Project kick-off: uncrewed survey boat

Coastal survey teams need to map harbour approaches and river mouths without putting people in the surf. We'll build them an uncrewed planing boat with a 4.9 m hull and one outboard, steered from ashore or by waypoints. Volume is 12 a year.

**It carries**
- 75 kg of survey gear below deck and at least 80 litres of petrol.
- The customer's flat satellite terminal, 895 mm square and 31 kg, with open sky above it.
- Cameras, and antennas at least 1.8 m above the water.

**Size and loads**
- Beam up to 1.5 m and dry mass up to 650 kg, for their trailers.
- 25 knots loaded. Allow 40 kPa of slamming on the bottom, and 3 g in any direction on deck gear.

**Engine**
- Their 90 hp four-stroke, 165 kg, 508 mm leg, 12 V.
- Four 1/2 in bolts: upper pair 327 mm apart, lower pair 251, rows 203.
- Tilt tube 330 mm long, 16 mm bore. It steers 30 degrees each way and must tilt to 70 with the deck closed.

**Steering**
- 400 N m at any angle, lock to lock within 5 seconds, holding its position without power.
- It must get the boat home slowly after one motor or pump in it fails, and be replaceable with the engine in place.

**Safety**
- A lost radio stop signal, a deck button or a controller fault must each cut the engine.
- Petrol system to ISO 10088; no vapour may reach the batteries.
- It waits ten days on its own batteries, then wakes by radio.

**Cost**
Aim for 45,000 euros a boat without engine, terminal and cameras. Tooling must pay back within 24 boats.

We're a small boatyard with joinery, laminating, metalwork and an electronics bench. Local firms cast, machine, mould, print, fold, weld, coat and assemble boards for us.

The designer's answer:

**A hull that has to leave its mould**

Three loads shape the boat: 40 kPa under the bottom, 165 kg of engine on the stern, and 3 g on whatever stands on deck.

I start with the bottom. With stringers 235 and 420 mm off the centreline, the widest strip runs from the outer stringer to the chine's edge, and I take it as 260 mm. Per millimetre of length the bending moment is 0.04 × 260² / 8 = 338 N mm. Three millimetres of glass in one skin would see 338 / 1.5 = 225 MPa, above the 200 at which it breaks. Split into two 1.5 mm skins on 9 mm of PVC foam, the same glass sees 338 / (1.5 × 10.5) = 21 MPa. The core carries 0.04 × 130 / 10.5 = 0.5 MPa of shear against 1.1. Without the outer stringers the strip grows to about 440 mm and the core to 0.84 MPa, which is too little margin.

Welded 4 mm aluminium is the real rival, as it needs no mould. It weighs 10.8 kg/m² against 6, so on some 12 m² of shell it costs nearly 60 kg, most of a payload. The bottom also twists from 52 degrees of deadrise near the bow to 20 aft, which is awkward in plate. I choose infused sandwich.

The sides lean inward by 17 degrees above a crease, so vents and the fuel fill stay inside the beam of 1,341 mm. But the hull is then 174 mm wider on each side than its deck opening, and no one-piece female mould would release it. I split it on the centreline. Each half draws out sideways, with 1.2 degrees of draft on foredeck and stern. Mahogany keelsons and a plywood stem lap the seam.

Inside, a second moulding would need its own tool. A grid of 12 and 18 mm marine plywood needs only a router program, so the cost aim decides for plywood. Panels slot together, their edges are bevelled where they meet the skin at a slant, and the slots have corner reliefs for the cutter. All of it is sealed in epoxy. In the tank's bay no floor can cross, so the outer stringers span 928 mm. At 12 N/mm the moment is 1.29 kN m, and a depth of 225 mm keeps the stress at 13 MPa, against roughly 30 at which marine plywood breaks on edge.

The transom is 50 mm: plies of 21 and 25 behind 4 mm of glass laminate. The engine bolts are welded to stainless plates as studs, so one person can draw up the nuts from outside.

**Petrol beside electricity**

Putting the tank next to the engine shortens the hose, but adds 72 kg of fuel where the engine already weighs the stern down. I put it in the third of four bays, between tight bulkheads. Service battery and electronics sit ahead, start battery and throttle actuators behind. The bay has its own bilge pump, blower and two vents; cables cross it in potted grommets. The tank is folded and welded 3 mm 5052 and holds 98 litres. An outlet further aft would lead its vent hose past the start battery, where any leak would gather. So the hose rises to the port side of the tank's own bay, and its outlet there is over 900 mm from any ventilator.

Small hatches would keep the deck stiffer, but the tank is 764 mm long and must come out. So the deck is four lids, hinged at their front edges over the bulkheads. Quarter-turn latches draw each lid onto hard stops, which squeeze its sponge seal from 7 to 5 mm and no further.

The terminal could go on the mast: at 3 g and 1.7 m that is 1.55 kN m, hopeless for a light tube. A fixed frame over the deck would block a hatch. It rides on the second lid, on four posts, and that lid gets two stronger gas springs. The mast then carries only cameras, lamp, horn and antenna, about 110 N m at 3 g. A 32 × 2 mm 6061 tube takes this at 83 MPa, against a yield of 240.

**Steering with nobody aboard**

A steel plate lengthens the engine's steering arm to 203 mm. At full lock, 400 N m needs 400 / (0.203 × cos 30°) = 2.28 kN. A hydraulic cylinder gives that easily, but one burst hose disables it however many pumps feed it. I use a 16 × 4 ball screw with a 1.25 N m motor at each end. The load asks for 2,280 × 0.004 / (2π × 0.9) = 1.6 N m of the 2.5 available. Before the carriage's friction that's 620 N m at full lock; after the bushes and sliding block I expect about 490, and roughly half on one motor, as long as the dead one's brake still releases.

The arm's pin swings in an arc, 27 mm fore and aft. It turns in an acetal block that slides in a T-slot of the carriage, so the screw feels no side force. Two 16 mm rods guide the carriage and tie the housings together. A 1 N m spring brake at each end holds the screw: 2.28 kN back-drives it with at most 1.45 N m, against 2. Were each brake released by its own motor's driver alone, a dead driver would leave 1 N m of brake against the other motor's 1.25. The 0.25 N m left, less friction, is too little to count on. So the two brake outputs are joined and either driver releases both brakes, with 0.8 A on an output made for 1.

At the 700 N m peak, the pin pushes across the arm with 3.45 kN. Two hollow dowels, 68 mm apart, pass this into the engine's arm; the forward one takes 3.45 × 179 / 68 = 9.1 kN, or 9.3 at full lock, where 2 kN also runs along the arm. Bolts alone would work loose in their clearance.

The actuator hangs by two 15 mm arms on a rod through the tilt tube. Backing out two M10 bolts by 13 mm frees it, and the splashwell leaves 21. It then slides forward off the block and lifts out. Both screw ends finish in a 6 mm hexagon, so a spanner can centre the engine.

**Buying, printing, wiring**

At twelve a year, camera pedestal, pods and deck vents are nylon powder prints, with no moulds to repay. Trays are folded sheet; most steering parts are milled, turned or laser-cut. Engine, gimbal, pumps, latches, ball screw and motors are bought.

A hose of 51 mm bore takes fuel, battery and control lines to the engine. Looms run high under the deck, data to port and battery cables to starboard; lid cables hang in loops that pay out. Bilge pumps are fed ahead of the isolator, so they work on a sleeping boat. Two stop relays in series feed the engine's run line. Both coils pass through the radio stop receiver and the deck button; a watchdog holds one and the processor the other. The processor also drops its relay if both steering drivers fall silent while the engine runs, or the boat would drive on with its steering locked.

Assembly runs outward. The grid is bonded into the port half and the starboard half closed over it. Tank, trays and looms go in from above, then the engine with its steering, the hatches and the mast. For service, 158 mm stays open behind the tank and the control tray for an arm to reach two of the pumps; the third lies under a cover in the well's floor.

**Where it stands against the brief**

- Beam: met, 1,341 mm. Dry mass: estimated at 500 kg, to be weighed.
- Payload: met at rest. Even as a flat sheet between the stringers, the tray sees about 50 MPa under 75 kg spread evenly, or 100 with all of it along the middle, and yields at about 160. Its load in a seaway has to be worked out.
- Petrol: met, 98 litres. Terminal and open sky: met, nothing stands above it.
- Cameras: met, five. Antenna: met, about 2.1 m above the water.
- 25 knots: to be tested. The 483 mm pitch at 2,650 rpm advances 21 m/s, or about 33 knots at 20 percent slip.
- Slamming: met by hand sums for the shell and the outer stringers in the tank's bay; the rest is to be load tested. Deck gear at 3 g: the mast tube holds, the rest is to be tested.
- Engine fit: met, the transom is drilled to their 327, 251 and 203 mm. Tilt to 70 degrees: the cowl should clear the lid by about 17 mm, to be checked.
- Steering torque: to be tested. Lock to lock: 4 seconds at the planned 15 degrees a second, to be tested. Holding without power: met.
- One motor lost: to be tested afloat. Replacement with the engine on: met. Control from ashore or by waypoints: radio link and autopilot are drawn, to be tested.
- Engine stop and ISO 10088: designed in but for the fuel feed, to be tested and surveyed. An autopilot that falls silent isn't shown to cut the engine; the processor must drop its relay then too.
- Vapour barrier: missed by the fuel feed; the bulkheads are to be tested. The feed runs through the start battery's bay and on in the engine's hose, which is open to that bay. It must be proved tight, and as it can still leak later, it must be sealed off from the bay all the way to the engine before release. A sleeve round it won't pass the hose's flange, whose bore is 44 mm and where the bare feed lies 0.5 mm from the wall. A sealed way of its own out of the hull and in under the cowl has to be worked out, and the model doesn't have it.
- Ten days' standby: met for the electronics, 0.1 A × 240 h = 24 of 75 Ah. The other 51 Ah run one pump for 17 hours at most; what ten days afloat ask of it has to be worked out. Waking by radio: to be tested.
- Cost and tooling: not costed; parts, labour and moulds must be added up before release. Plywood frames, printed fittings and bought units serve them.

Some weak spots stay open. Both steering motors share one 24 V converter, so its failure stops both, and then the engine: the boat drifts until it's fetched. The buyer must be asked whether that will do, or each driver needs its own converter. A driver that fails with its brake output on keeps both brakes off until the 24 V is cut, as either stop relay does. Beyond 28 degrees of tilt at full lock, only the controller keeps the cowl off the mast, so a mechanical stop is needed. The first lid passes the terminal with 4 mm to spare, from which tolerances have yet to be taken. The steering spacers need fitting by hand, the pedestal's screws clamp bare nylon and need metal sleeves, and the latch pawls' short screws rely on threadlocker. The foam beside the tank is only 91 litres; a swamped boat depends on its bulkheads, and a sum must show whether it floats with one bay flooded.

design.py (build123d, millimetres) builds the pieces and their assembly, and ends with product, the parts list, where each made piece names the folder of its shop programs. Its other words: bodies: what moves as one, the first standing still; joins: how the copies of a body hold; joints: a tree, each at 0 in the pose drawn; stops: copies that meet at the end of a range; loops: pins that close a linkage; couples: gears, screws, belts and cables; cables: drawn only; order: each copy with the way it comes from, and how far; show: about six seconds of the product at work; stands: false if it is held, hung or bolted down; carries: the load of its use; yearly: how many are made in a year; spec: the ratings, loads, sizes and flows of such a product; drives: what moves each axis; tools: tool points with their payload; balances: it walks, flies, swims or balances; unit: two parts of one bought reducer or screw. Part 1 of 5:

FILE: design.py
"""Uncrewed planing boat, 4.9 m, with one outboard. The bow is at x = 0, port is -y, the skeg stands on z = 0."""

import math
from functools import cache

from build123d import *


LOW = (Align.CENTER, Align.CENTER, Align.MIN)
HIGH = (Align.CENTER, Align.CENTER, Align.MAX)
SIDES = (-1, 1)  # port, starboard
CLEAR = {3: 3.4, 4: 4.5, 5: 5.5, 6: 6.6, 8: 9, 10: 11, 12: 13.5}  # clearance holes
PITCH = {3: 0.5, 4: 0.7, 5: 0.8, 6: 1, 8: 1.25, 10: 1.5, 12: 1.75, 16: 2}


def sin(a):
    return math.sin(math.radians(a))


def cos(a):
    return math.cos(math.radians(a))


def tan(a):
    return math.tan(math.radians(a))


def fair(rows, x):
    """The row at x, on smooth curves that pass through the given rows and never overshoot them."""
    rates = [[(v - u) / (b[0] - a[0]) for u, v in zip(a, b)] for a, b in zip(rows, rows[1:])]
    spans = [b[0] - a[0] for a, b in zip(rows, rows[1:])]
    inner = [[3 * (g + h) / ((2 * h + g) / p + (h + 2 * g) / q) if p * q > 0 else 0 for p, q in zip(a, b)] for a, b, g, h in zip(rates, rates[1:], spans, spans[1:])]
    slopes = [rates[0], *inner, rates[-1]]
    k = min(max(sum(r[0] <= x for r in rows) - 1, 0), len(rows) - 2)
    t, h = (x - rows[k][0]) / spans[k], spans[k]
    return [(1 + 2 * t) * (1 - t) ** 2 * a + t * (1 - t) ** 2 * h * p + t * t * (3 - 2 * t) * b + t * t * (t - 1) * h * q for a, b, p, q in zip(rows[k], rows[k + 1], slopes[k], slopes[k + 1])]


def places(frame, spots):
    return [frame * Pos(*spot) for spot in spots]


def facing(at, way, across=None):
    """The place at a point whose z axis points along way."""
    return Location(Plane(at, x_dir=across, z_dir=way))


def swung(point, pivot, angle):
    """A point turned about an axis across the boat; what lies aft of the pivot rises."""
    return pivot + (point - pivot).rotate(Axis.Y, -angle)


def side_view(y=0):
    """Sketch plane with the boat's x and z; it extrudes toward port."""
    return Plane.XZ.offset(-y)


def rounded_outline(corners):
    """A face through corners (u, v) or (u, v, radius)."""
    with BuildSketch() as sketch:
        with BuildLine():
            Polyline(*[c[:2] for c in corners], close=True)
        make_face()
        for radius in sorted({c[2] for c in corners if len(c) > 2 and c[2]}):
            spots = [Vector(*c[:2]) for c in corners if len(c) > 2 and c[2] == radius]
            fillet([v for v in sketch.vertices() if any((Vector(v) - s).length < 1e-4 for s in spots)], radius)
    face = sketch.sketch.face()
    return face if face.normal_at().Z > 0 else -face


def turned(profile):
    """A solid of revolution about z through (radius, z)."""
    with BuildPart() as part:
        with BuildSketch(Plane.XZ):
            add(rounded_outline(profile))
        revolve(axis=Axis.Z)
    return part.part


# ---------------------------------------------------------------- hull
LENGTH = 4900
SHEER = 1248  # top edge of the sides
# Each half is a sandwich of glass fabric and epoxy, 1.5 on each side of 9 of PVC foam (80 kg/m3), infused in a female mould; it is solid glass at its edges and under fittings.
SKIN = 12
SEAM = 0.08  # half the bond line between the two mouldings
BED = SKIN + 0.14  # frames are drawn on the skin; they are bedded in thickened epoxy, filleted, and taped with glass on both sides
LINES = [  # x, half-breadth and height of the chine, width and rise of its flat, deadrise, flare of the side above it
    (-50, -50, 1008, 15, 66, 89, 6), (30, -2, 987, 17, 60, 84.5, 6.6), (200, 101, 942, 24, 44, 75.3, 8), (400, 209, 889, 31, 29, 65.2, 9.2),
    (700, 339, 816, 38, 16, 51.9, 10.3), (1000, 442, 757, 44, 9, 41.7, 10), (1400, 535, 693, 50, 5, 32.3, 6.6), (1800, 594, 650, 54, 4, 26.4, 4.2),
    (2200, 634, 620, 55, 4, 22.4, 3), (2600, 657, 604, 55, 4, 20.2, 2.2), (3000, 667, 600, 55, 4, 19.6, 2), (3200, 668, 600, 55, 4, 19.6, 2), (5010, 668, 600, 55, 4, 19.6, 2),
]
STATIONS = sorted({row[0] for row in LINES} | {3400, 3700, 4300})
DECK_HALF, TUMBLEHOME = 497, 17  # half-breadth at the sheer, and the inward lean of the flat side
EDGE_R, CREASE_R, COAMING_R = 18, 30, 70  # deck and stern edges; the crease; the rise at the foredeck's end
CHINE_R, COVE_R = 18, 20  # outer and inner edge of the chine flat
DRAFT = 1.2  # of foredeck and stern, along y
FOREDECK = [(-200, 1183), (1150, 1245)]  # on the centreline
STERN_TOP, STERN_SLOPE = 4697, 31.5  # where the sloping stern meets the sheer on the centreline; its lean from upright
WELL_HALF = 330  # the engine's opening in the sloping stern
TRIM_CUTTER, TRIM_STEP = 50, 42
BOW_EYE_Z, BOW_EYE_HALF = 1104, 18  # its middle, and from there to each leg
BOW_EYE_LEGS = [BOW_EYE_Z + s * BOW_EYE_HALF for s in SIDES]
MAST_Y = -455
MAST_FOOT, FOOT_HOLES = (MAST_Y, 1010), [(u, v) for u in (-24, 24) for v in (-36, 36)]  # y and z on the sloping stern
CONDUIT, STOP_BUTTON, HOSE = (-487, 1122), (420, 1170), (455, 1030)  # the same
HOSE_HOLES = [(38 * cos(a), 38 * sin(a)) for a in (90, 210, 330)]
FILL, FILL_THREAD = (3272, 1080), 52  # x and z on the starboard side, whose lean sheds what is spilt
SIDE_VENTS, VENT_BORE, BLOWER_HOLES = [(2880, 1080), (3665, 1080)], 70, [(52, 0), (-52, 0)]  # air into and out of the tank's bay, each over 380 from the fill
SIDE_FITTINGS, FITTING_THREAD, FITTING_LENGTH = [(3480, 1080), (2050, 1160), (2500, 1160)], 26, 55  # bilge water of the tank's bay; gas of the service battery; the forward bays' breather
TANK_VENT = (2864, 1180, -1)  # x and z on the port side, in the tank's own bay and over 900 from any ventilator


def hull_lines(x):
    """Bottom, chine flat and side at x, each as (half-breadth, z, angle from level)."""
    _, half, z, flat, rise, deadrise, flare = fair(LINES, x)
    return (half - flat * cos(rise), z - flat * sin(rise), deadrise), (half, z, rise), (half, z, 90 - flare)


def hull_corners(x, inset, low=330, high=1390):
    """Below the keel, inner chine, outer chine and above the sheer, on the surface that lies inset inside the hull's."""

    def depth(line, p):
        return (p[1] - line[1]) * cos(line[2]) - (p[0] - line[0]) * sin(line[2])

    def meet(a, da, b, db):
        ca, cb = da + a[1] * cos(a[2]) - a[0] * sin(a[2]), db + b[1] * cos(b[2]) - b[0] * sin(b[2])
        return (ca * cos(b[2]) - cb * cos(a[2])) / sin(b[2] - a[2]), (ca * sin(b[2]) - cb * sin(a[2])) / sin(b[2] - a[2])

    here, ahead, astern = hull_lines(x), hull_lines(x - 1), hull_lines(x + 1)
    corners = []
    for pair in ((0, low), (0, 1), (1, 2), (2, high)):
        lines = [here[k] if k < 3 else (0, k, 0) for k in pair]
        p = meet(lines[0], 0, lines[1], 0)
        insets = [inset * math.hypot(1, (depth(astern[k], p) - depth(ahead[k], p)) / 2) if k < 3 else 0 for k in pair]
        corners.append(meet(lines[0], insets[0], lines[1], insets[1]))
    return corners


def side_half(z, inset=0):
    """Half-breadth of the flat side at a height."""
    return DECK_HALF + (SHEER - z) * tan(TUMBLEHOME) - inset / cos(TUMBLEHOME)


def stern_x(y, z, inset=0):
    return STERN_TOP + (SHEER - z) * tan(STERN_SLOPE) - abs(y) * tan(DRAFT) - inset / cos(STERN_SLOPE)


def on_stern(y, z):
    """A place on the sloping stern: z points out of it, y up the slope."""
    out = Vector(1, math.copysign(tan(DRAFT), y), tan(STERN_SLOPE))
    return facing((stern_x(y, z), y, z), out, Vector(0, 0, 1).cross(out))


def on_side(x, z, side=1):
    """A place on the flat of a side, starboard unless told: z points out of it, y up."""
    return facing((x, side * side_half(z), z), (0, side * cos(TUMBLEHOME), sin(TUMBLEHOME)), (-side, 0, 0))


@cache
def hull_curves(inset):
    """The sections at the stations, closed beyond the centreline, and the curves through their corners."""
    sections = []
    for x in STATIONS:
        points = [(x, -y, z) for y, z in hull_corners(x, inset)]
        sections.append([*points, (x, 250, points[-1][2]), (x, 250, points[0][2])])
    return sections, [Edge.make_spline(list(line), parameters=STATIONS) for line in zip(*sections)]


@cache
def hull_body(inset):
    """The port half of the hull as a solid, running on past sheer, stern and centreline."""

    def edges_between(part, first, second):
        return [e for f in part.faces() if first(f) for g in part.faces() if second(g) and not g.is_same(f) for e in f.edges() if any(e.is_same(h) for h in g.edges())]

    def looks(way):
        return lambda f: f.geom_type == GeomType.PLANE and f.normal_at().dot(Vector(way).normalized()) > 0.99999

    side, stern = (0, -cos(TUMBLEHOME), sin(TUMBLEHOME)), (1, -tan(DRAFT), tan(STERN_SLOPE))
    edge_r = EDGE_R - inset
    with BuildPart() as body:
        sections, curves = hull_curves(inset)
        strakes = [Face.make_surface_from_curves(a, b) for a, b in zip(curves, curves[1:] + curves[:1])]
        add(Solid(Shell([*strakes, *(Face(Wire.make_polygon(sections[k])) for k in (0, -1))])))
        fillet(body.edges().sort_by_distance(curves[1] @ 0.5)[0], COVE_R + inset)
        fillet(body.edges().sort_by_distance(curves[2] @ 0.5)[0], CHINE_R - inset)
        split(bisect_by=Plane((0, -side_half(SHEER, inset), SHEER), z_dir=-Vector(side)))
        split(bisect_by=Plane((stern_x(0, SHEER, inset), 0, SHEER), z_dir=-Vector(stern)))
        fillet(edges_between(body, looks(side), looks(stern)), edge_r)
        fillet(edges_between(body, looks(side), lambda f: f.geom_type == GeomType.BSPLINE and f.area > 1e5 and f.center().Z < SHEER), CREASE_R - inset)
        (x0, z0), (x1, z1) = FOREDECK
        with BuildSketch(side_view()):
            add(rounded_outline([(x0, z0), (x1, z1, COAMING_R), (x1 + 200, z1 + 200), (x0, z1 + 200)]))
            if inset:
                offset(amount=inset)
        extrude(amount=700, dir=(0, -1, -tan(DRAFT)), both=True, mode=Mode.SUBTRACT)
        fillet(edges_between(body, looks(side), looks((-(z1 - z0) / (x1 - x0), -tan(DRAFT), 1))), edge_r)
    return body.part


def hull_holes(side):
    """(place, diameter, depth) of all that is cut in a moulding afterwards."""
    passes = [side * y for y in range(WELL_HALF - TRIM_CUTTER // 2, 0, -TRIM_STEP)]  # down the sloping stern, for the engine's opening
    holes = [(facing((stern_x(y, SHEER + 20, SKIN / 2), y, SHEER + 20), (-sin(STERN_SLOPE), 0, cos(STERN_SLOPE))), TRIM_CUTTER, 470) for y in passes]
    holes += [(facing((-10, 0, z), (-1, 0, 0)), CLEAR[8], 80) for z in BOW_EYE_LEGS]
    if side < 0:
        fittings = [(on_stern(*MAST_FOOT) * Pos(*h), CLEAR[6]) for h in FOOT_HOLES] + [(on_stern(*CONDUIT), 32.5), (on_side(*TANK_VENT), FITTING_THREAD + 0.5)]
    else:
        fittings = [(on_stern(*HOSE) * Pos(*h), CLEAR[4]) for h in HOSE_HOLES] + [(on_stern(*HOSE), 52), (on_stern(*STOP_BUTTON), 35)]
        fittings += [(on_side(*FILL), FILL_THREAD + 1), *((on_side(*at), FITTING_THREAD + 0.5) for at in SIDE_FITTINGS)]
        fittings += [(on_side(*at), VENT_BORE) for at in SIDE_VENTS] + [(on_side(*at) * Pos(*h), CLEAR[4]) for at in SIDE_VENTS for h in BLOWER_HOLES]
    return holes + [(place * Pos(0, 0, 1), d, SKIN + 3) for place, d in fittings]


@cache
def hull_moulding():
    with BuildPart() as half:
        with Locations((-100, -SEAM, SHEER)):
            Box(LENGTH + 100, 800, 1000, align=(Align.MIN, Align.MAX, Align.MAX))
        add(hull_body(0), mode=Mode.INTERSECT)
        add(hull_body(SKIN), mode=Mode.SUBTRACT)
    return half.part


def hull_half(side):
    with BuildPart() as half:
        add(hull_moulding() if side < 0 else hull_moulding().mirror(Plane.XZ))
        add([place * Solid.make_cylinder(d / 2, depth, Plane.XY.offset(-depth)) for place, d, depth in hull_holes(side)], mode=Mode.SUBTRACT)
    return half.part


def make_port_hull():
    return hull_half(-1)


def make_starboard_hull():
    return hull_half(1)


SADDLE_X, STEM_X = -6, 100  # seats of the bow eye and of its backing plate


def make_stem_saddle():
    with BuildPart() as stem:
        with Locations((-20, 0, BOW_EYE_Z)):
            Box(80, 60, 120, align=(Align.MIN, Align.MAX, Align.CENTER))
        add(hull_body(0), mode=Mode.INTERSECT)
        mirror(about=Plane.XZ)
    with BuildPart() as saddle:
        with BuildSketch(side_view(-14)):
            add(rounded_outline([(SADDLE_X, BOW_EYE_Z + 32, 3), (SADDLE_X, BOW_EYE_Z - 32, 10), (13, BOW_EYE_Z - 56, 3), (28, BOW_EYE_Z - 54), (14, BOW_EYE_Z + 32)]))
        extrude(amount=-28)
        add(Pos(-0.1, 0, 0) * stem.part, mode=Mode.SUBTRACT)
        with Locations([facing((SADDLE_X, 0, z), (-1, 0, 0)) for z in BOW_EYE_LEGS]):
            Hole(CLEAR[8] / 2)
    return saddle.part


# ---------------------------------------------------------------- standard parts; screws, nuts and washers stainless
# Machine threads without a lock nut are set with threadlocker; whatever pierces skin, deck or a bulkhead is bedded in sealant.
RELIEF = 3  # width of the groove behind a turned thread


def socket(part_top, af, depth):
    """The hexagon socket of a screw."""
    with BuildPart() as key:
        with BuildSketch(Plane.XY.offset(part_top)):
            RegularPolygon(af / 2, 6, major_radius=False)
        extrude(amount=-depth)
    return key.part


def shank(d, length):
    return [(0, -length), (d / 2 - 0.1 * d, -length), (d / 2, 0.1 * d - length), (d / 2, 0)]


@cache
def cap_screw(d, length):  # ISO 4762
    head = {3: 5.5, 4: 7, 5: 8.5, 6: 10, 8: 13}[d] / 2
    with BuildPart() as screw:
        add(turned([*shank(d, length), (head, 0), (head, 0.9 * d), (head - 0.1 * d, d), (0, d)]))
        add(socket(d, 0.8 * d, 0.55 * d), mode=Mode.SUBTRACT)
    return screw.part


@cache
def button_screw(d, length):  # ISO 7380
    head, high = {3: 5.7, 4: 7.6, 5: 9.5, 6: 10.5, 8: 14}[d] / 2, 0.55 * d
    with BuildPart() as screw:
        add(turned([*shank(d, length), (head, 0), (head, 0.15 * high), (0.78 * head, 0.68 * high), (0.45 * head, high), (0, high)]))
        add(socket(high, 0.6 * d, 0.6 * high), mode=Mode.SUBTRACT)
    return screw.part


@cache
def flanged_screw(d, length):  # ISO 7380-2
    with BuildPart() as screw:
        add(button_screw(d, length))
        add(sleeve(d + 1, {5: 11.8, 6: 13.6}[d], 0.2 * d))
    return screw.part


def tapping_screw(d, length):
    with BuildPart() as screw:
        add(turned([(0, -length), (0.1 * d, -length), (d / 2, 0.8 * d - length), (d / 2, 0), (0.95 * d, 0), (0.95 * d, 0.48 * d), (0.62 * d, 0.83 * d), (0, 0.83 * d)]))
        with Locations((0, 0, 0.83 * d)):
            with PolarLocations(0, 2, angular_range=180):
                Box(d, 0.2 * d, d, mode=Mode.SUBTRACT)
    return screw.part


def hex_bolt(d, length, af, high):
    with BuildPart() as bolt:
        with BuildSketch():
            RegularPolygon(af / 2, 6, major_radius=False)
        extrude(amount=high)
        add(turned([*shank(d, length), (0, 0)]))
    return bolt.part


@cache
def hex_nut(d, af, high, insert=0):
    with BuildPart() as nut:
        with BuildSketch():
            RegularPolygon(af / 2, 6, major_radius=False)
        extrude(amount=high)
        if insert:
            with Locations((0, 0, high)):
                Cone(0.47 * af, 0.4 * af, insert, align=LOW)
        Hole(d / 2)
    return nut.part


def lock_nut(d):  # ISO 7040
    return hex_nut(d, *{4: (7, 3.2, 1.8), 5: (8, 4.7, 1.5), 6: (10, 5.2, 1.8), 8: (13, 6.8, 2.4), 10: (16, 8.4, 3), 12: (18, 10.8, 3.6)}[d])


def washer(d):  # ISO 7089
    return sleeve(*{4: (4.3, 9, 0.8), 10: (10.5, 20, 2), 12: (13, 24, 2.5)}[d])


def large_washer(d):  # ISO 7093
    return sleeve(*{5: (5.3, 15, 1), 6: (6.4, 18, 1.6), 8: (8.4, 24, 2)}[d])


def stud_end(d, z0, z1):
    """The profile of a thread from a shoulder at z0, with its relief, to its chamfered tip."""
    root = d / 2 - 0.75 * PITCH.get(d, 2)
    return [(root, z0), (root, z0 + RELIEF), (d / 2, z0 + RELIEF), (d / 2, z1 - 1), (d / 2 - 1, z1)]


@cache
def sleeve(bore, outer, length):
    with BuildPart() as ring:
        Cylinder(outer / 2, length, align=LOW)
        Hole(bore / 2)
    return ring.part


@cache
def cable_gland(thread, cable, thread_length):
    with BuildPart() as gland:
        add(turned([(0, -thread_length), (thread / 2, -thread_length), (thread / 2, 0), (0.55 * thread, 0), (0.55 * thread, 6), (0.62 * thread, 6), (0.62 * thread, 1.25 * thread, 4), (0, 1.25 * thread)]))
        with BuildSketch():
            RegularPolygon(0.6 * thread, 6, major_radius=False)
        extrude(amount=3.5)
        Hole(cable / 2)
    return gland.part


@cache
def grommet(hole, bore):
    r = hole / 2
    return turned([(bore / 2, -3), (r + 3, -3, 2), (r + 3, 0), (r, 0), (r, PLY), (r + 3, PLY), (r + 3, PLY + 3, 2), (bore / 2, PLY + 3)])


def skin_fitting(barb, head):
    """A hose barb through a wall; its head stands on z = 0."""
    r, bore = FITTING_THREAD / 2, barb / 2 - 2
    return turned([(bore, -FITTING_LENGTH), (barb / 2, -FITTING_LENGTH), (barb / 2, -24), (r, -24), (r, 0), (19, 0), (19, head, 3), (bore, head)])


def make_breather():  # the sealed forward bays breathe through a membrane under its cap, which keeps water out
    r, bore = FITTING_THREAD / 2, FITTING_THREAD / 2 - 3
    with BuildPart() as breather:
        add(turned([(0, 8), (bore, 8), (bore, -24), (r, -24), (r, 0), (19, 0), (19, 12, 3), (0, 12)]))
        with Locations([facing((0, 0, 5), (cos(a), sin(a), 0)) for a in range(0, 360, 60)]):
            Cylinder(2, 20, align=LOW, mode=Mode.SUBTRACT)
    return breather.part


def heat_set_insert():  # M6 x 10
    return turned([(3, 0), (3.5, 0), (3.5, -10), (3, -10)])


EYE_SHANK = 70


def make_eye_bolt():  # DIN 580 M10, long shank
    with BuildPart() as eye:
        add(turned([*shank(10, EYE_SHANK), (12.5, 0), (12.5, 3), (8, 8), (0, 8)]))
        with Locations(Location((0, 0, 23), (90, 0, 0))):
            Torus(17.5, 4.5)
    return eye.part


BOW_EYE_SHANK, BOW_EYE_RISE = 125, 23


def make_bow_eye():  # U-bolt M8 with a collar on each leg
    with BuildPart() as eye:
        with BuildSketch(Plane.XY.offset(BOW_EYE_RISE)):
            with Locations((BOW_EYE_HALF, 0)):
                Circle(4)
        revolve(axis=Axis((0, 0, BOW_EYE_RISE), (0, -1, 0)), revolution_arc=180)
        with Locations([(s * BOW_EYE_HALF, 0) for s in SIDES]):
            add(turned([*shank(8, BOW_EYE_SHANK), (8, 0), (8, 2.5), (4, 2.5), (4, BOW_EYE_RISE), (0, BOW_EYE_RISE)]))
    return eye.part


def make_cross_dowel():  # M5, 10 x 12; the screw comes along y
    with BuildPart() as dowel:
        Cylinder(5, 12)
        Cylinder(2.5, 10, rotation=(90, 0, 0), mode=Mode.SUBTRACT)
        with Locations((0, 0, 6)):
            Box(1.5, 10, 3, mode=Mode.SUBTRACT)
    return dowel.part


# ---------------------------------------------------------------- frames of marine plywood, sealed in epoxy
PLY = 12
DECK_Z = SHEER - PLY
BAYS = (1184, 1860, 2800, 3740, 4680)  # a bulkhead stands under the front edge of each lid
FLOORS = (1520, 2330, 4050)
SOLE, HALVING_Z = 740, 640  # tops of the stringers, and where their slots meet those of the frames
STRINGER_Y, STRINGER_T = 235, 18
TANK_TOP = SOLE + 25  # in the tank's bay all four stringers rise to it
BILGE_Y, BILGE_DEPTH = 420, (60, 120)  # the bilge stringers halve the panels between stringers and chines; the fore ones' depth at each end
KEELSON_Z, KEELSON_RISE = 416, 21  # its top, which rises from the middle bulkhead to the collision bulkhead
BOW_FRAMES = (300, 520, 740, 960)
LIMBER = 30
PILOT, PILOT_DEPTH = 3, 13  # for the tapping screws
WELL_X = 4350  # front of the splashwell; the cowl clears it, and the shut lid, by 17 at full tilt
CHINE_GAP, CORNER_R = 2, 10  # a frame's corner clears the skin's
ROUTER_R, LAND = 4.3, 3.2  # inside corners; the square part of a bevelled edge
LOOMS, LOOM_HOLE = [(-300, 1120), (300, 1120)], 60  # data to port, power to starboard
TRANSOM_TOP, TRANSOM_LEAN, TRANSOM_T = (4886, 0, 892), 12, 50
SHEATH = 4  # laminate over the transom's wet face and top
TRANSOM_PLIES = (SHEATH, 25, TRANSOM_T)  # the faces of its two plies, from outside
AFT = (cos(TRANSOM_LEAN), 0, -sin(TRANSOM_LEAN))
TRANSOM = facing(TRANSOM_TOP, AFT, (0, 1, 0))  # z points aft out of its face, y up along it
ENGINE_BOLTS = [(s * y, v) for y, v in ((163.5, -50), (125.5, -253)) for s in SIDES]  # BIA transom pattern: 327, 251, rows 203
STERN_EYES = [(s * 480, -80) for s in SIDES]
WELL_DRAINS, GARBOARD = [(s * 270, -141) for s in SIDES], (0, -484)  # level with the well's floor, and with the keelson
PUMP_SEATS, PUMP_HOLES = [("fore", 2700), ("aft", 4665), ("aft", 3642)], [(-44, 0), (44, 0)]  # keelson and x: one at the aft end of each tight bay, where the water gathers
FILTER_AT, FILTER_HOLES = (-400, 970), [(-24, 0), (24, 0)]
FUEL_GROMMET, HOSE_HOLE = (-430, 1030), 40
FUEL_HOSE, VENT_HOSE = 16, 23  # outside; bores 10 and 16
WALL_UNITS = {  # bulkhead, its forward (-1) or aft (1) face, y and z, the case, and the studs or sockets on it
    "fuse block": (1, 1, (200, 960), (135, 113, 42), {"feed": (50, 35), "return": (-50, 35), "converter": (10, 35), "board": (50, -35), "contactor": (20, -35), "pump return": (-15, -35), "terminal": (-50, -35)}),
    "pump fuses": (1, 1, (400, 940), (80, 90, 36), {"feed": (0, -28), "fore": (-24, 28), "tank": (0, 28), "aft": (24, 28)}),
    "terminal relay": (1, 1, (30, 1090), (60, 60, 30), {"in": (17, -16), "out": (-17, -16), "coil": (0, 16)}),
    "stop receiver": (2, -1, (-130, 1000), (90, 70, 28), {"lead": (-25, 0), "antenna": (25, 0)}),
    "gateway": (3, 1, (390, 930), (90, 50, 26), {"bus": (-25, 0), "engine": (25, 0)}),
}
WALL_EAR = 15
INSPECTION, WELL_HATCH, HATCH_D = (0, 1080), (4645, 0), 180  # covers in the collision bulkhead, and in the well's floor over the aft pump
WELL_FITTINGS = [(-200, 950), (-130, 950)]  # both bilge outlets, below the steering
WELL_GLANDS = [(165, 1130), (235, 1130), (200, 1130)]  # both steering motors, and the position sensor


def across(x, way=1):
    """The place of a panel that stands across the boat with its middle at x; its z axis points aft (1) or forward (-1)."""
    return facing((x - way * PLY / 2, 0, 0), (way, 0, 0), (0, way, 0))


def panel(outline, thickness, holes=(), cuts=()):
    """A flat piece: its outline, round holes (u, v, diameter) and further cut-outs."""
    with BuildPart() as flat:
        with BuildSketch():
            add(outline)
            for cut in cuts:
                add(cut, mode=Mode.SUBTRACT)
            for u, v, d in holes:
                with Locations((u, v)):
                    Circle(d / 2, mode=Mode.SUBTRACT)
        extrude(amount=thickness)
    return flat.part


def bevelled(wide, narrow, thickness, holes=(), cuts=()):
    """A panel whose edge is bevelled to lie on the skin: it runs from the wide outline, after a square land, to the narrow one."""
    with BuildPart() as flat:
        loft([wide, Pos(0, 0, LAND) * wide, Pos(0, 0, thickness) * narrow], ruled=True)
        if holes or cuts:
            with BuildSketch():
                for cut in cuts:
                    add(cut)
                for u, v, d in holes:
                    with Locations((u, v)):
                        Circle(d / 2)
            extrude(amount=thickness, mode=Mode.SUBTRACT)
    return flat.part


def window(u, v, width, height, radius):
    return rounded_outline([(u + a * width / 2, v + b * height / 2, radius) for a, b in ((-1, -1), (1, -1), (1, 1), (-1, 1))])


def halving(u, thickness, way, z=HALVING_Z):
    """A slot for a crossing panel, open upward (1) or downward (-1) from z, with reliefs in its corners that the adhesive fills."""
    with BuildSketch() as slot:
        with Locations((u, z + way * 150)):
            Rectangle(thickness + 0.2, 300)
        with Locations([(u + s * (thickness / 2 - 2.8), z + way * 2.9) for s in SIDES]):
            Circle(ROUTER_R)
    return slot.sketch


def both_sides(half):
    """A symmetric outline from its starboard half."""
    return rounded_outline([*half, *((-c[0], *c[1:]) for c in half[::-1] if c[0])])


@cache
def inside_corners(x):
    """Keel, inner chine, outer chine and crease inside the skin at x, as (half-breadth, z)."""
    low, inner, chine, high = [(-p.Y, p.Z) for p in (curve.intersect(Plane.YZ.offset(x))[0] for curve in hull_curves(BED)[1][:4])]
    spread, flare = (inner[0] - low[0]) / (inner[1] - low[1]), (high[0] - chine[0]) / (high[1] - chine[1])
    crease = (side_half(0, BED) - chine[0] + flare * chine[1]) / (flare + tan(TUMBLEHOME))
    return (0, inner[1] - inner[0] / spread), inner, chine, (side_half(crease, BED), crease)


def bottom_z(x, y):
    keel, inner, *_ = inside_corners(x)
    return keel[1] + (inner[1] - keel[1]) * y / inner[0]


def bottom_y(x, z):
    keel, inner, *_ = inside_corners(x)
    return inner[0] * (z - keel[1]) / (inner[1] - keel[1])


def topside_y(x, z):
    *_, chine, crease = inside_corners(x)
    return chine[0] + (crease[0] - chine[0]) * (z - chine[1]) / (crease[1] - chine[1])


def keelson_top(x):
    return KEELSON_Z + KEELSON_RISE * max(BAYS[2] - x, 0) / (BAYS[2] - BAYS[0])


def bilge_top(x):
    fore, aft = BILGE_DEPTH
    return HALVING_Z if x > BAYS[2] else bottom_z(x, BILGE_Y) + fore + (aft - fore) * (x - BAYS[0]) / (BAYS[2] - BAYS[0])


def frame_foot(x, seat=None):
    """From the keel, or from a level seat above it, to the chine; it stands clear of the chine flat, where a fillet of adhesive fills the gap."""
    keel, inner, chine, _ = inside_corners(x)
    start, toe = (bottom_y(x, seat), seat) if seat else (0, keel[1], 40), 0.92 * inner[0]
    return [start, (toe, bottom_z(x, toe)), (inner[0], inner[1] + CHINE_GAP, 10), (topside_y(x, chine[1] + CHINE_GAP), chine[1] + CHINE_GAP, CORNER_R)]


def frame_half(x, top, seat=None):
    crease, half = inside_corners(x)[3], frame_foot(x, seat)
    if top > crease[1] + 20:
        return [*half, (*crease, CREASE_R), (side_half(top, BED), top, CORNER_R)]
    return [*half, (topside_y(x, top), top)]


def keelson_seat(x):
    """The keelson runs through under all frames but the collision bulkhead and the middle bulkhead."""
    return None if x in (BAYS[0], BAYS[2]) else keelson_top(x - PLY / 2)


def tapered(x, top):
    """The wide and the narrow outline of a frame where the hull closes toward the bow."""
    return [both_sides(frame_half(x + at, top, keelson_seat(x))) for at in (PLY / 2 - LAND, -PLY / 2)]


def square_frame(x, top):
    return both_sides(frame_half(x - PLY / 2, top, keelson_seat(x)))


def stringer_slots(x):
    return [slot for s in SIDES for slot in (halving(s * STRINGER_Y, STRINGER_T, -1), halving(s * BILGE_Y, PLY, -1, bilge_top(x - PLY / 2)))]


def keel_limber(x):
    return 0, keelson_top(x) + 5, 40


def wall_holes(name):
    return [(s * (WALL_UNITS[name][3][0] + WALL_EAR) / 2, 0) for s in SIDES]


def wall_pilots(bay, way=1):
    """For the units that hang on a bulkhead whose z axis points aft (1) or forward (-1)."""
    return [(way * at[0] + u, at[1] + v, PILOT) for name, (on, _, at, *_) in WALL_UNITS.items() if on == bay for u, v in wall_holes(name)]


def shifted(at, spots, d):
    return [(at[0] + u, at[1] + v, d) for u, v in spots]


def make_collision_bulkhead():
    return bevelled(*tapered(BAYS[0], DECK_Z), PLY, [(*INSPECTION, HATCH_D)])


def make_fore_bulkhead():
    return bevelled(*tapered(BAYS[1], DECK_Z), PLY, [(*at, LOOM_HOLE) for at in LOOMS] + [keel_limber(BAYS[1])] + wall_pilots(1, -1), stringer_slots(BAYS[1]))


def make_middle_bulkhead():
    return panel(square_frame(BAYS[2], DECK_Z), PLY, [(*at, LOOM_HOLE) for at in LOOMS] + wall_pilots(2))


def make_aft_bulkhead():  # tight, to keep petrol and its vapour from the start battery; but the fuel feed crosses it, and has yet to be sealed off from that battery's bay
    holes = [(*at, LOOM_HOLE) for at in LOOMS] + wall_pilots(3) + shifted(FILTER_AT, FILTER_HOLES, PILOT) + [(*FUEL_GROMMET, HOSE_HOLE)]
    return panel(square_frame(BAYS[3], DECK_Z), PLY, holes, stringer_slots(BAYS[3]))


def floor_cuts(x):
    return [keel_limber(x)], [*stringer_slots(x), window(0, 610, 300, 150, 60)]


def make_forward_floor(number):
    return bevelled(*tapered(FLOORS[number], SOLE), PLY, *floor_cuts(FLOORS[number]))


def make_aft_floor():
    return panel(square_frame(FLOORS[2], SOLE), PLY, *floor_cuts(FLOORS[2]))


def make_well_frame():
    holes, cuts = floor_cuts(WELL_X)
    holes += [(*at, FITTING_THREAD + 0.5) for at in WELL_FITTINGS] + [(*at, 16.5) for at in WELL_GLANDS]
    return panel(both_sides([*frame_half(WELL_X, SOLE, KEELSON_Z), (WELL_HALF + PLY, SOLE, 20), (WELL_HALF + PLY, DECK_Z)]), PLY, holes, cuts)


def transom_x(z, depth=TRANSOM_T):
    """The transom's inner face, or another that lies so deep in it."""
    return TRANSOM_TOP[0] + (z - TRANSOM_TOP[2]) * tan(TRANSOM_LEAN) - depth / cos(TRANSOM_LEAN)


# The halves' seam is lapped from end to end: by the keelsons along the keel, and by the stem up the bow and under the foredeck. They also locate the halves.
KEELSONS = {"fore": (BAYS[0] + PLY / 2 + 0.5, BAYS[2] - PLY / 2), "aft": (BAYS[2] + PLY / 2, transom_x(390))}  # from x to x
KEELSON_FLAT = 3  # to each side of the seam


def keelson_place(name):
    """The front of its top face: x runs aft along it, and z points down."""
    front, back = (Vector(x, 0, keelson_top(x)) for x in KEELSONS[name])
    return facing(front, (back - front).cross(Vector(0, -1, 0)), back - front)


def keelson_rows(name):
    """Along a keelson: distance, half-breadth and depth."""
    x0, x1 = KEELSONS[name]
    return [(x - x0, bottom_y(x, keelson_top(x) - LAND), keelson_top(x) - bottom_z(x, KEELSON_FLAT)) for x in (x0 + (x1 - x0) * k / 16 for k in range(17))]


def keelson_blank(name):
    with BuildPart() as keelson:
        for along, half, depth in keelson_rows(name):
            with BuildSketch(Plane.YZ.offset(along)):
                add(both_sides([(half, 0), (half, LAND), (KEELSON_FLAT, depth)]))
        loft()
    return keelson.part


def pump_seat(name, x):
    """A place on a keelson's top, in the keelson's own frame; z points up."""
    return facing((x - KEELSONS[name][0], 0, 0), (0, 0, -1), (1, 0, 0))


def pump_pilots(name):
    return [hole for on, x in PUMP_SEATS if on == name for hole in places(pump_seat(on, x), PUMP_HOLES)]


def make_keelson(name):
    with BuildPart() as keelson:
        add(keelson_blank(name))
        with Locations(pump_pilots(name)):
            Hole(PILOT / 2, PILOT_DEPTH)
    return keelson.part


STEM_T, KING_PLANK, STEM_END = 18, 36, BAYS[0] - PLY / 2  # each of the stem's two plies; their depth under the foredeck
STEM_BAND = [(STEM_X, 1050), (200, 830), (300, 700), (520, 560), (740, 505), (960, 478), (STEM_END, 466)]  # x and z of their inner edge
STEM_STEP, STEM_HEAD = (1000, 1030), 1160  # the stem stands clear of the chine between two heights, and of the deck's edge above a third
BOW_RING = 55  # width of a bow frame


def foredeck_z(x, y=0):
    """The foredeck's underside."""
    (x0, z0), (x1, z1) = FOREDECK
    slope = (z1 - z0) / (x1 - x0)
    return z0 + slope * (x - x0) - BED * math.hypot(1, slope) - y * tan(DRAFT)


def reaching(measure, value, low=20, high=STEM_END):
    """The x in the bow at which a measure that grows toward the stern has a value."""
    while high - low > 0.01:
        middle = (low + high) / 2
        low, high = (middle, high) if measure(middle) < value else (low, middle)
    return high


def stem_place(side):
    """A ply's face on the centreline; z points outboard, and x is the boat's to port and reversed to starboard."""
    return facing((0, 0, 0), (0, side, 0), (-side, 0, 0))


def stem_outlines(side):
    faces, u = [], -side
    for y in (LAND, STEM_T):
        start = reaching(lambda x: bottom_y(x, STEM_STEP[0]), y)
        forefoot = [(u * x, bottom_z(x, y)) for x in (start + (STEM_END - start) * (k / 30) ** 2 for k in range(31))]
        upright = [(u * reaching(lambda x: topside_y(x, z), y + 0.2), z) for z in (STEM_HEAD, STEM_STEP[1])]
        deck = [(u * (FOREDECK[1][0] + 6), DECK_Z), *((u * x, foredeck_z(x, y)) for x in (FOREDECK[1][0] - 10, STEM_X))]
        with BuildSketch() as outline:
            with BuildLine():
                Spline(forefoot)
                Polyline(forefoot[-1], (u * STEM_END, DECK_Z), *deck, *upright, forefoot[0])
            make_face()
        faces.append(outline.face())
    return faces


def stem_holes(side):
    return [facing((-side * (STEM_X + 1), z, 0), (-side, 0, 0)) for z in BOW_EYE_LEGS]


def stem_blank(side):
    u, end = -side, STEM_END + 20
    with BuildSketch() as hollow:
        with BuildLine():
            band = Spline([(u * x, z) for x, z in (fair(STEM_BAND, STEM_X + (end - STEM_X) * k / 24) for k in range(25))])
            FilletPolyline(band @ 0, *((u * x, foredeck_z(x) - KING_PLANK) for x in (STEM_X, end)), band @ 1, radius=6)
        make_face()
    return bevelled(*stem_outlines(side), STEM_T, cuts=[hollow.sketch])


def make_stem_ply(side):
    with BuildPart() as ply:
        add(stem_blank(side))
        with Locations(stem_holes(side)):
            Hole(CLEAR[8] / 2, STEM_X)
    return ply.part


def bow_outlines(number):
    """The wide and the narrow outline of a ring frame in the bow."""
    faces, seat = [], bottom_z(BOW_FRAMES[number] - PLY / 2, STEM_T + 8)
    for x in (BOW_FRAMES[number] + PLY / 2 - LAND, BOW_FRAMES[number] - PLY / 2):
        corner = foredeck_z(x, topside_y(x, foredeck_z(x)))
        faces.append(both_sides([*frame_foot(x, seat), (topside_y(x, corner), corner, 2 * CORNER_R), (0, foredeck_z(x, 0.5))]))
    return faces


def make_bow_frame(number):
    x = BOW_FRAMES[number] - PLY / 2
    low, high, (inner_y, inner_z) = fair(STEM_BAND, x)[1] + 0.5, foredeck_z(x) - KING_PLANK, inside_corners(x)[1]
    opening = both_sides([(0, low + BOW_RING, 20), (inner_y - BOW_RING, inner_z + 15, 100), (topside_y(x, high) - BOW_RING, high - 25, 40)])
    return bevelled(*bow_outlines(number), PLY, cuts=[opening, halving(0, 2 * STEM_T, -1, low), halving(0, 2 * STEM_T, 1, high)])


def make_bow_eye_plate():
    return panel(window(0, 0, 76, 2 * STEM_T, 6), BACKING_T, [(s * BOW_EYE_HALF, 0, CLEAR[8]) for s in SIDES])


SOLE_HOLE, SOLE_HOLE_DEPTH, DOWEL_HOLE, DOWEL_DEPTH = 6, 40, 10.2, 25  # trays and tank are held by M5 screws in cross dowels
TRAYS = {"payload": (1240, 1800), "battery": (1926, 2108), "control": (2116, 2636), "start": (3800, 3982), "actuator": (4050, 4310)}  # from x to x
TANK = (2812, 3576)  # behind it and behind the control tray 158 stay open, for an arm to reach the pumps and lift them out
TRAY_INSET = 40
TRAY_SCREWS = [(x, SOLE) for x0, x1 in TRAYS.values() for x in (x0 + TRAY_INSET, x1 - TRAY_INSET)]  # x, and the stringer's top there
TANK_SCREWS = [(TANK[0] + 46 + 224 * k, TANK_TOP) for k in range(4)]
STRINGERS = {  # from x to x, or to the transom; the frames that cross it; lightening holes; screws in its top
    "fore": (BAYS[0] + PLY / 2, BAYS[2] - PLY / 2, (FLOORS[0], BAYS[1], FLOORS[1]), (1690, 2040, 2190, 2500, 2640), [at for at in TRAY_SCREWS if at[0] < BAYS[2]]),
    "aft": (BAYS[2] + PLY / 2, None, (BAYS[3], FLOORS[2], WELL_X - PLY / 2), (3900, 4200), [at for at in TRAY_SCREWS if at[0] > BAYS[2]] + TANK_SCREWS),
}


def stringer_size(bilge):
    """Its distance from the centreline, and its thickness."""
    return (BILGE_Y, PLY) if bilge else (STRINGER_Y, STRINGER_T)


def stringer_place(side, bilge=False):
    """Its inboard face; z points outboard, and x is the boat's to port and reversed to starboard."""
    middle, thickness = stringer_size(bilge)
    return Pos(0, side * (middle - thickness / 2), 0) * stem_place(side)


def stringer_outlines(name, side, bilge=False):
    (x0, x1, *_), (middle, thickness), faces = STRINGERS[name], stringer_size(bilge), []
    top = HALVING_Z if bilge else SOLE
    for y in (middle - thickness / 2 + LAND, middle + thickness / 2):
        foot = x1 or transom_x(bottom_z(WELL_X, y))
        stations = [x0 + (foot - x0) * k / 24 for k in range(25)]
        with BuildSketch() as outline:
            with BuildLine():
                bottom = Spline([(-side * x, bottom_z(x, y)) for x in stations])
                if bilge and x1:  # it follows the bottom as that rises
                    edge = Spline([(-side * x, bilge_top(x)) for x in stations])
                else:
                    corners = [(x0, top), (x1, top)] if x1 else [(x0, TANK_TOP), (BAYS[3], TANK_TOP), (BAYS[3], top), (transom_x(top), top)]
                    edge = Polyline([(-side * x, z) for x, z in corners])
                for end in (0, 1):
                    Line(bottom @ end, edge @ end)
            make_face()
        faces.append(outline.face())
    return faces


def limbers(name, side, y):
    """An arch at the aft end of each cell lets its water run in to the keel, and so to the pumps and the drain plug."""
    _, x1, crossings, *_ = STRINGERS[name]
    ends = [*(x - PLY / 2 for x in crossings), x1 or transom_x(bottom_z(WELL_X, y))]
    return [(-side * x, bottom_z(x, y), LIMBER) for x in (end - LIMBER for end in ends)]


def stringer_holes(name, side):
    return [facing((-side * x, top, STRINGER_T / 2), (0, 1, 0)) for x, top in STRINGERS[name][4]]


def make_stringer(name, side):
    _, _, crossings, lightening, screws = STRINGERS[name]
    holes = [(-side * x, 630, 100) for x in lightening] + [(-side * x, top - DOWEL_DEPTH, DOWEL_HOLE) for x, top in screws] + limbers(name, side, STRINGER_Y)
    with BuildPart() as beam:
        add(bevelled(*stringer_outlines(name, side), STRINGER_T, holes, [halving(-side * x, PLY, 1) for x in crossings]))
        with Locations(stringer_holes(name, side)):
            Hole(SOLE_HOLE / 2, SOLE_HOLE_DEPTH)
    return beam.part


def make_bilge_stringer(name, side):  # 225 deep in the tank's bay: 12 N/mm of slam over its 928 give 13 MPa
    step = [halving(-side * BAYS[3], PLY, 1)] if name == "aft" else []
    return bevelled(*stringer_outlines(name, side, bilge=True), PLY, limbers(name, side, BILGE_Y), step)


CLEAT, CLEAT_Z = (30, 30, 160), 600
CLEAT_SEATS = [(2, STRINGER_Y + (STRINGER_T + CLEAT[1]) / 2), *((bay, BILGE_Y + s * (PLY + CLEAT[1]) / 2) for bay in (2, 3) for s in SIDES)]  # bulkhead and y


def cleat_places(side):
    return [Pos(BAYS[bay] + (PLY + CLEAT[0]) / 2 * (1 if bay == 2 else -1), side * y, CLEAT_Z) for bay, y in CLEAT_SEATS]


def make_cleat():
    with BuildPart() as cleat:
        Box(*CLEAT, align=LOW)
    return cleat.part


TRANSOM_HOLES = [(*at, CLEAR[12]) for at in ENGINE_BOLTS] + [(*at, CLEAR[10]) for at in STERN_EYES] + [(*at, 25) for at in (*WELL_DRAINS, GARBOARD)]


def under_stern(y):
    """How far above the transom's top its outer face meets the sloping stern."""
    return (stern_x(y, TRANSOM_TOP[2], BED) - TRANSOM_TOP[0]) / (tan(TRANSOM_LEAN) + tan(STERN_SLOPE)) / cos(TRANSOM_LEAN)


def transom_point(v, depth):
    """x and z of a point so far up the transom and so deep in it."""
    return tuple((TRANSOM * Pos(0, v, -depth)).position)[::2]


def transom_outline(depth, fore, cut_down, wider=0):
    """Its bottom edge lies on the skin at a depth; its sides are square, cut for the depth fore, where they meet the skin first."""

    def along(z, deep):
        return (z - TRANSOM_TOP[2] - deep * sin(TRANSOM_LEAN)) / cos(TRANSOM_LEAN)

    crease, top = inside_corners(WELL_X)[3], under_stern(590)
    knee, corner = topside_y(WELL_X, crease[1] - min(fore, TRANSOM_T / 2) * sin(TRANSOM_LEAN)), side_half(transom_point(top, fore)[1], BED)
    edge = [*((y, along(z, depth), *radius) for y, z, *radius in frame_foot(WELL_X)), (knee, along(crease[1], fore), CREASE_R), (corner, top, CORNER_R)]
    return both_sides([*((y and y + wider, *rest) for y, *rest in edge), *cut_down])


def transom_outlines(layer):
    """Layer 0 is the outer one. Its top runs on level under the well's sides."""
    aft, fore = TRANSOM_PLIES[layer:layer + 2]
    cut_down = [(WELL_HALF + 40, under_stern(WELL_HALF + 40)), (WELL_HALF + PLY + 5, -SHEATH, 10)]
    return [transom_outline(depth, fore, cut_down) for depth in (fore - LAND, aft)]


def make_transom_ply(layer):
    return bevelled(*transom_outlines(layer), TRANSOM_PLIES[layer + 1] - TRANSOM_PLIES[layer], TRANSOM_HOLES)


CAP_ROOM = 0.5  # between each end of the cap and the skin's shoulder; the adhesive fills it

def make_transom_skin():  # closes the mouldings at the stern, where it fits tighter than the plies, and keeps the sea off the plywood
    shoulder, notch = under_stern(WELL_HALF + PLY), WELL_HALF + CAP_ROOM
    return panel(transom_outline(0, SHEATH, [(WELL_HALF + PLY, shoulder), (notch, shoulder), (notch, -SHEATH)], wider=0.1), SHEATH, TRANSOM_HOLES)


def make_transom_cap():  # covers the end grain, and bears the engine's bracket; the well's sides are then butted against its ends
    return panel(window(0, 0, 2 * WELL_HALF, TRANSOM_T, 0), SHEATH)


BATTEN = (20, 30)  # across its top, and down
STERN_BATTEN = 110  # from the well's side to the corner


def batten_section(lean):
    return [(-BATTEN[0], 0), (-BATTEN[0], -BATTEN[1]), (BATTEN[1] * tan(lean), -BATTEN[1]), (0, 0)]


def batten_length(bay):
    """It fits between the bulkheads, flush with their tops; the last ends at the stern's round corner."""
    return BAYS[bay + 1] - BAYS[bay] - PLY - (15 if bay == 3 else 0.2)


def make_batten(length, lean=TUMBLEHOME):  # bonded to the leaning skin; it closes the seam under the deck frame, which is bonded onto it
    with BuildPart() as batten:
        with BuildSketch(Plane.YZ):
            Polygon(*batten_section(lean), align=None)
        extrude(amount=length / 2, both=True)
    return batten.part


def batten_places(bay):
    return [facing((BAYS[bay] + PLY / 2 + 0.1 + batten_length(bay) / 2, s * side_half(DECK_Z, BED), DECK_Z), (0, 0, 1), (s, 0, 0)) for s in SIDES]


def stern_batten_place(side):
    y = WELL_HALF + PLY + 0.5 + STERN_BATTEN / 2
    return Location((stern_x(y, DECK_Z, BED), side * y, DECK_Z), (0, 0, side * DRAFT - 90))


def well_floor_outlines():
    """It lies face down, and its aft edge is bevelled to the transom."""
    return [window((WELL_X + transom_x(z)) / 2, 0, transom_x(z) - WELL_X, 2 * (WELL_HALF + PLY), 0) for z in (SOLE + PLY - LAND, SOLE)]


def make_well_floor():
    return bevelled(*well_floor_outlines(), PLY, [(*WELL_HATCH, HATCH_D)])


def make_well_side():  # its aft edge follows the transom's inner face, top and skin, and then the sloping stern
    y, low = WELL_HALF + PLY, SOLE + PLY
    over = [transom_point(v, depth) for v, depth in ((-SHEATH, TRANSOM_T), (-SHEATH, SHEATH), (under_stern(y), SHEATH), (under_stern(y), 0))]
    return panel(rounded_outline([(WELL_X, low), (transom_x(low), low), *over, (stern_x(y, DECK_Z, BED), DECK_Z), (WELL_X, DECK_Z)]), PLY)


BACKING_T, MAST_PAD_T = 4, 18


def make_mast_pad():  # carries the mast's moment from the foot to the well's side and the hull's corner
    return panel(window(23, 0, 170, 160, 15), MAST_PAD_T, [(*at, CLEAR[6]) for at in FOOT_HOLES])


def make_backing_plate(row):  # bonded to the transom with two engine bolts welded in, so that they stand as studs
    bolts = ENGINE_BOLTS[2 * row:2 * row + 2]
    return panel(window(0, bolts[1][1], 2 * bolts[1][0] + 60, 50, 12), BACKING_T, [(*at, CLEAR[12]) for at in bolts])


EYE_PLATE, EYE_PLATE_T = 60, 5


def make_eye_plate():  # spreads a stern eye's pull over the plywood: 5 kN give 1.5 MPa
    return panel(window(0, 0, EYE_PLATE, EYE_PLATE, 8), EYE_PLATE_T, [(0, 0, CLEAR[10])])


FOAM_LENGTH, FOAM_WIDTH, FOAM_T = 420, 180, 150
DEADRISE = LINES[-1][5]
FOAM_SECTION = [(0, 0), (FOAM_WIDTH, 0), (FOAM_WIDTH + FOAM_T * tan(DEADRISE), FOAM_T), (FOAM_T * tan(DEADRISE), FOAM_T)]


def foam_places(side):
    """Two outboard of each stringer in the tank's bay; they lie between the cleats, and end short of the limbers."""
    seats = [Location((0, y, bottom_z(BAYS[2], y) + 2), (DEADRISE, 0, 0)) for y in (STRINGER_Y + STRINGER_T / 2, BILGE_Y + PLY / 2)]
    return [Location((BAYS[2] + PLY / 2 + CLEAT[0] + 1 + (FOAM_LENGTH + 1) * (k + 0.5), 0, 0), (0, 0, 90 - 90 * side)) * seat for seat in seats for k in (0, 1)]


def make_buoyancy_block():  # closed-cell foam beside the tank
    with BuildPart() as block:
        with BuildSketch(Plane.YZ):
            add(rounded_outline(FOAM_SECTION))
        extrude(amount=FOAM_LENGTH / 2, both=True)
    return block.part


def make_inspection_cover():  # bonded ring and screwed lid as one
    with BuildPart() as cover:
        add(turned([(0, 2), (85, 2), (85, -PLY), (89.9, -PLY), (89.9, 0), (108, 0), (108, 6, 4), (0, 6)]))
        with Locations((0, 0, 6)):
            Box(110, 12, 10, align=LOW)
    return cover.part


def make_drain_plug():  # bonded socket and screwed plug as one
    with BuildPart() as plug:
        add(turned([(0, -TRANSOM_T), (12.45, -TRANSOM_T), (12.45, 0), (24, 0), (24, 4, 2), (0, 4)]))
        with Locations((0, 0, 4)):
            Box(12, 12, 10, align=LOW)
    return plug.part


def make_well_drain():
    with BuildPart() as drain:
        add(turned([(11, -TRANSOM_T), (12.45, -TRANSOM_T), (12.45, 0), (24, 0), (24, 4, 2), (11, 4)]))
        with Locations(Location((0, 17, 3), (-40, 0, 0))):
            Box(32, 34, 2, align=(Align.CENTER, Align.MAX, Align.MIN))
    return drain.part


# ---------------------------------------------------------------- deck frames and lids
LID_GAP, LID_HALF, SEAL_GAP = 18, 503, 5
LID_Z = SHEER + SEAL_GAP
LID_TOP = LID_Z + PLY
LID_OPEN = 65
OPENING_HALF, OPENING_FRONT, OPENING_REAR = 408, 66, 50
SEAL_WIDTH, SEAL_THICK, SEAL_HALF = 9, 7, 482
BEAM = (20, 760, 45)
RIM, RIM_LINE = (20, 30, 2), (13, 15, 0.6)  # angle on each side of a lid: across, down, wall; the groove along it: from, to, deep
HINGE_X, HINGE_Y, HINGE_REACH = 2, 330, 20  # pin behind the bulkhead's middle; screws behind the pin
HINGE_FIXED, HINGE_MOVING = 32, 11  # screws, to each side of a hinge's middle
HINGE_BOSS, HINGE_THREAD = (7.5, 8), 10  # the leaves' tapped bosses stand in the plywood
LATCH_X, LATCH_Y = 104, 440  # ahead of the next bulkhead
PAWL_T, PAWL_WIDTH, PAWL_REACH = 6, 24, 38
LID_STOP, LID_STOP_X = 30, 46  # a pad under each aft corner of a lid, so far ahead of the next bulkhead
SPRING_EYE, SPRING_PLAY, SPRING_NUT, SPRING_SLEEVE = 10, 0.5, 6.8, 10  # along the pin; the sleeve that the eye turns on
SPRING_Y, SPRING_FIXED, SPRING_MOVING = 392, 130, 371  # pins behind the hinge
BRACKET_T, BRACKET_R, BRACKET_DROP, BRACKET_BASE, BRACKET_HALF = 6, 12, 45, 52, 30
BRACKET_HOLES = [(s * 18, 40) for s in SIDES]
TERMINAL_X, TERMINAL_SIZE, TERMINAL_CORNER = 2298, 895, (62, 150)  # the payload lid swings past its front edge with 4 to spare
POST_X, POST_Y, BLOCK = 354, 460.5, (32, 26, 48)
BLOCK_SINK, BLOCK_THREAD, POST_THREAD, POST_STUD = 8.5, 16.5, 20, 10
BLOCK_Z, BLOCK_SCREW_Z, PAD_T, POST_FOOT = 1348, 32, 3, 44
POSTS = [(TERMINAL_X + a * POST_X, b * POST_Y) for b in SIDES for a in SIDES]
TERMINAL_GLAND, TERMINAL_PLUG = (2733, -378), (-265, 1340)
PEDESTAL_X, PEDESTAL_H, PEDESTAL_FLANGE = 3850, 230, 8
PEDESTAL_HOLES = [(80 * cos(a), 80 * sin(a)) for a in (65, 115, 245, 295)]
GIMBAL_HOLES = [(30 * cos(a), 30 * sin(a)) for a in range(45, 360, 90)]
DOME, DOME_BORE, DOME_HOLES = (3868, -212), 64, [(48 * cos(a), 48 * sin(a)) for a in (0, 120, 240)]
ELBOW, ELBOW_HOLES = (4356, -392), [(53 * cos(a), 53 * sin(a)) for a in (60, 135, 225, 300)]
PODS, POD_HOLES, POD_BORE = [(3356, -456), (4452, -456)], [(-16, 0), (16, 0)], [(0, 8)]
SPRINGS = [(0, 1), (2, 1), (3, 1), (1, -1), (1, 1)]  # lid and side; the terminal's lid has two


def hinge_at(bay, y=0):
    return Vector(BAYS[bay] + HINGE_X, y, LID_Z)


def spring_pins(bay, side):
    x = hinge_at(bay).X
    return Vector(x + SPRING_FIXED, side * SPRING_Y, DECK_Z - BRACKET_DROP), Vector(x + SPRING_MOVING, side * SPRING_Y, LID_Z - BRACKET_DROP)


def spring_brackets(bay, side):
    """The bracket under the deck frame, and the one under the lid."""
    return [Location(pin + Vector(0, way * side * ((SPRING_EYE + SPRING_PLAY) / 2 + SPRING_NUT), BRACKET_DROP), (0, 0, 0 if way * side > 0 else 180)) for pin, way in zip(spring_pins(bay, side), (1, -1))]


def bracket_holes(bay, which):
    return [(*tuple(p.position)[:2], CLEAR[6]) for b, side in SPRINGS if b == bay for p in places(spring_brackets(bay, side)[which], BRACKET_HOLES)]


def hinge_holes(bay, spread):
    return [(hinge_at(bay).X + HINGE_REACH, s * HINGE_Y + t * spread, HINGE_BOSS[0] + 0.5) for s in SIDES for t in SIDES]
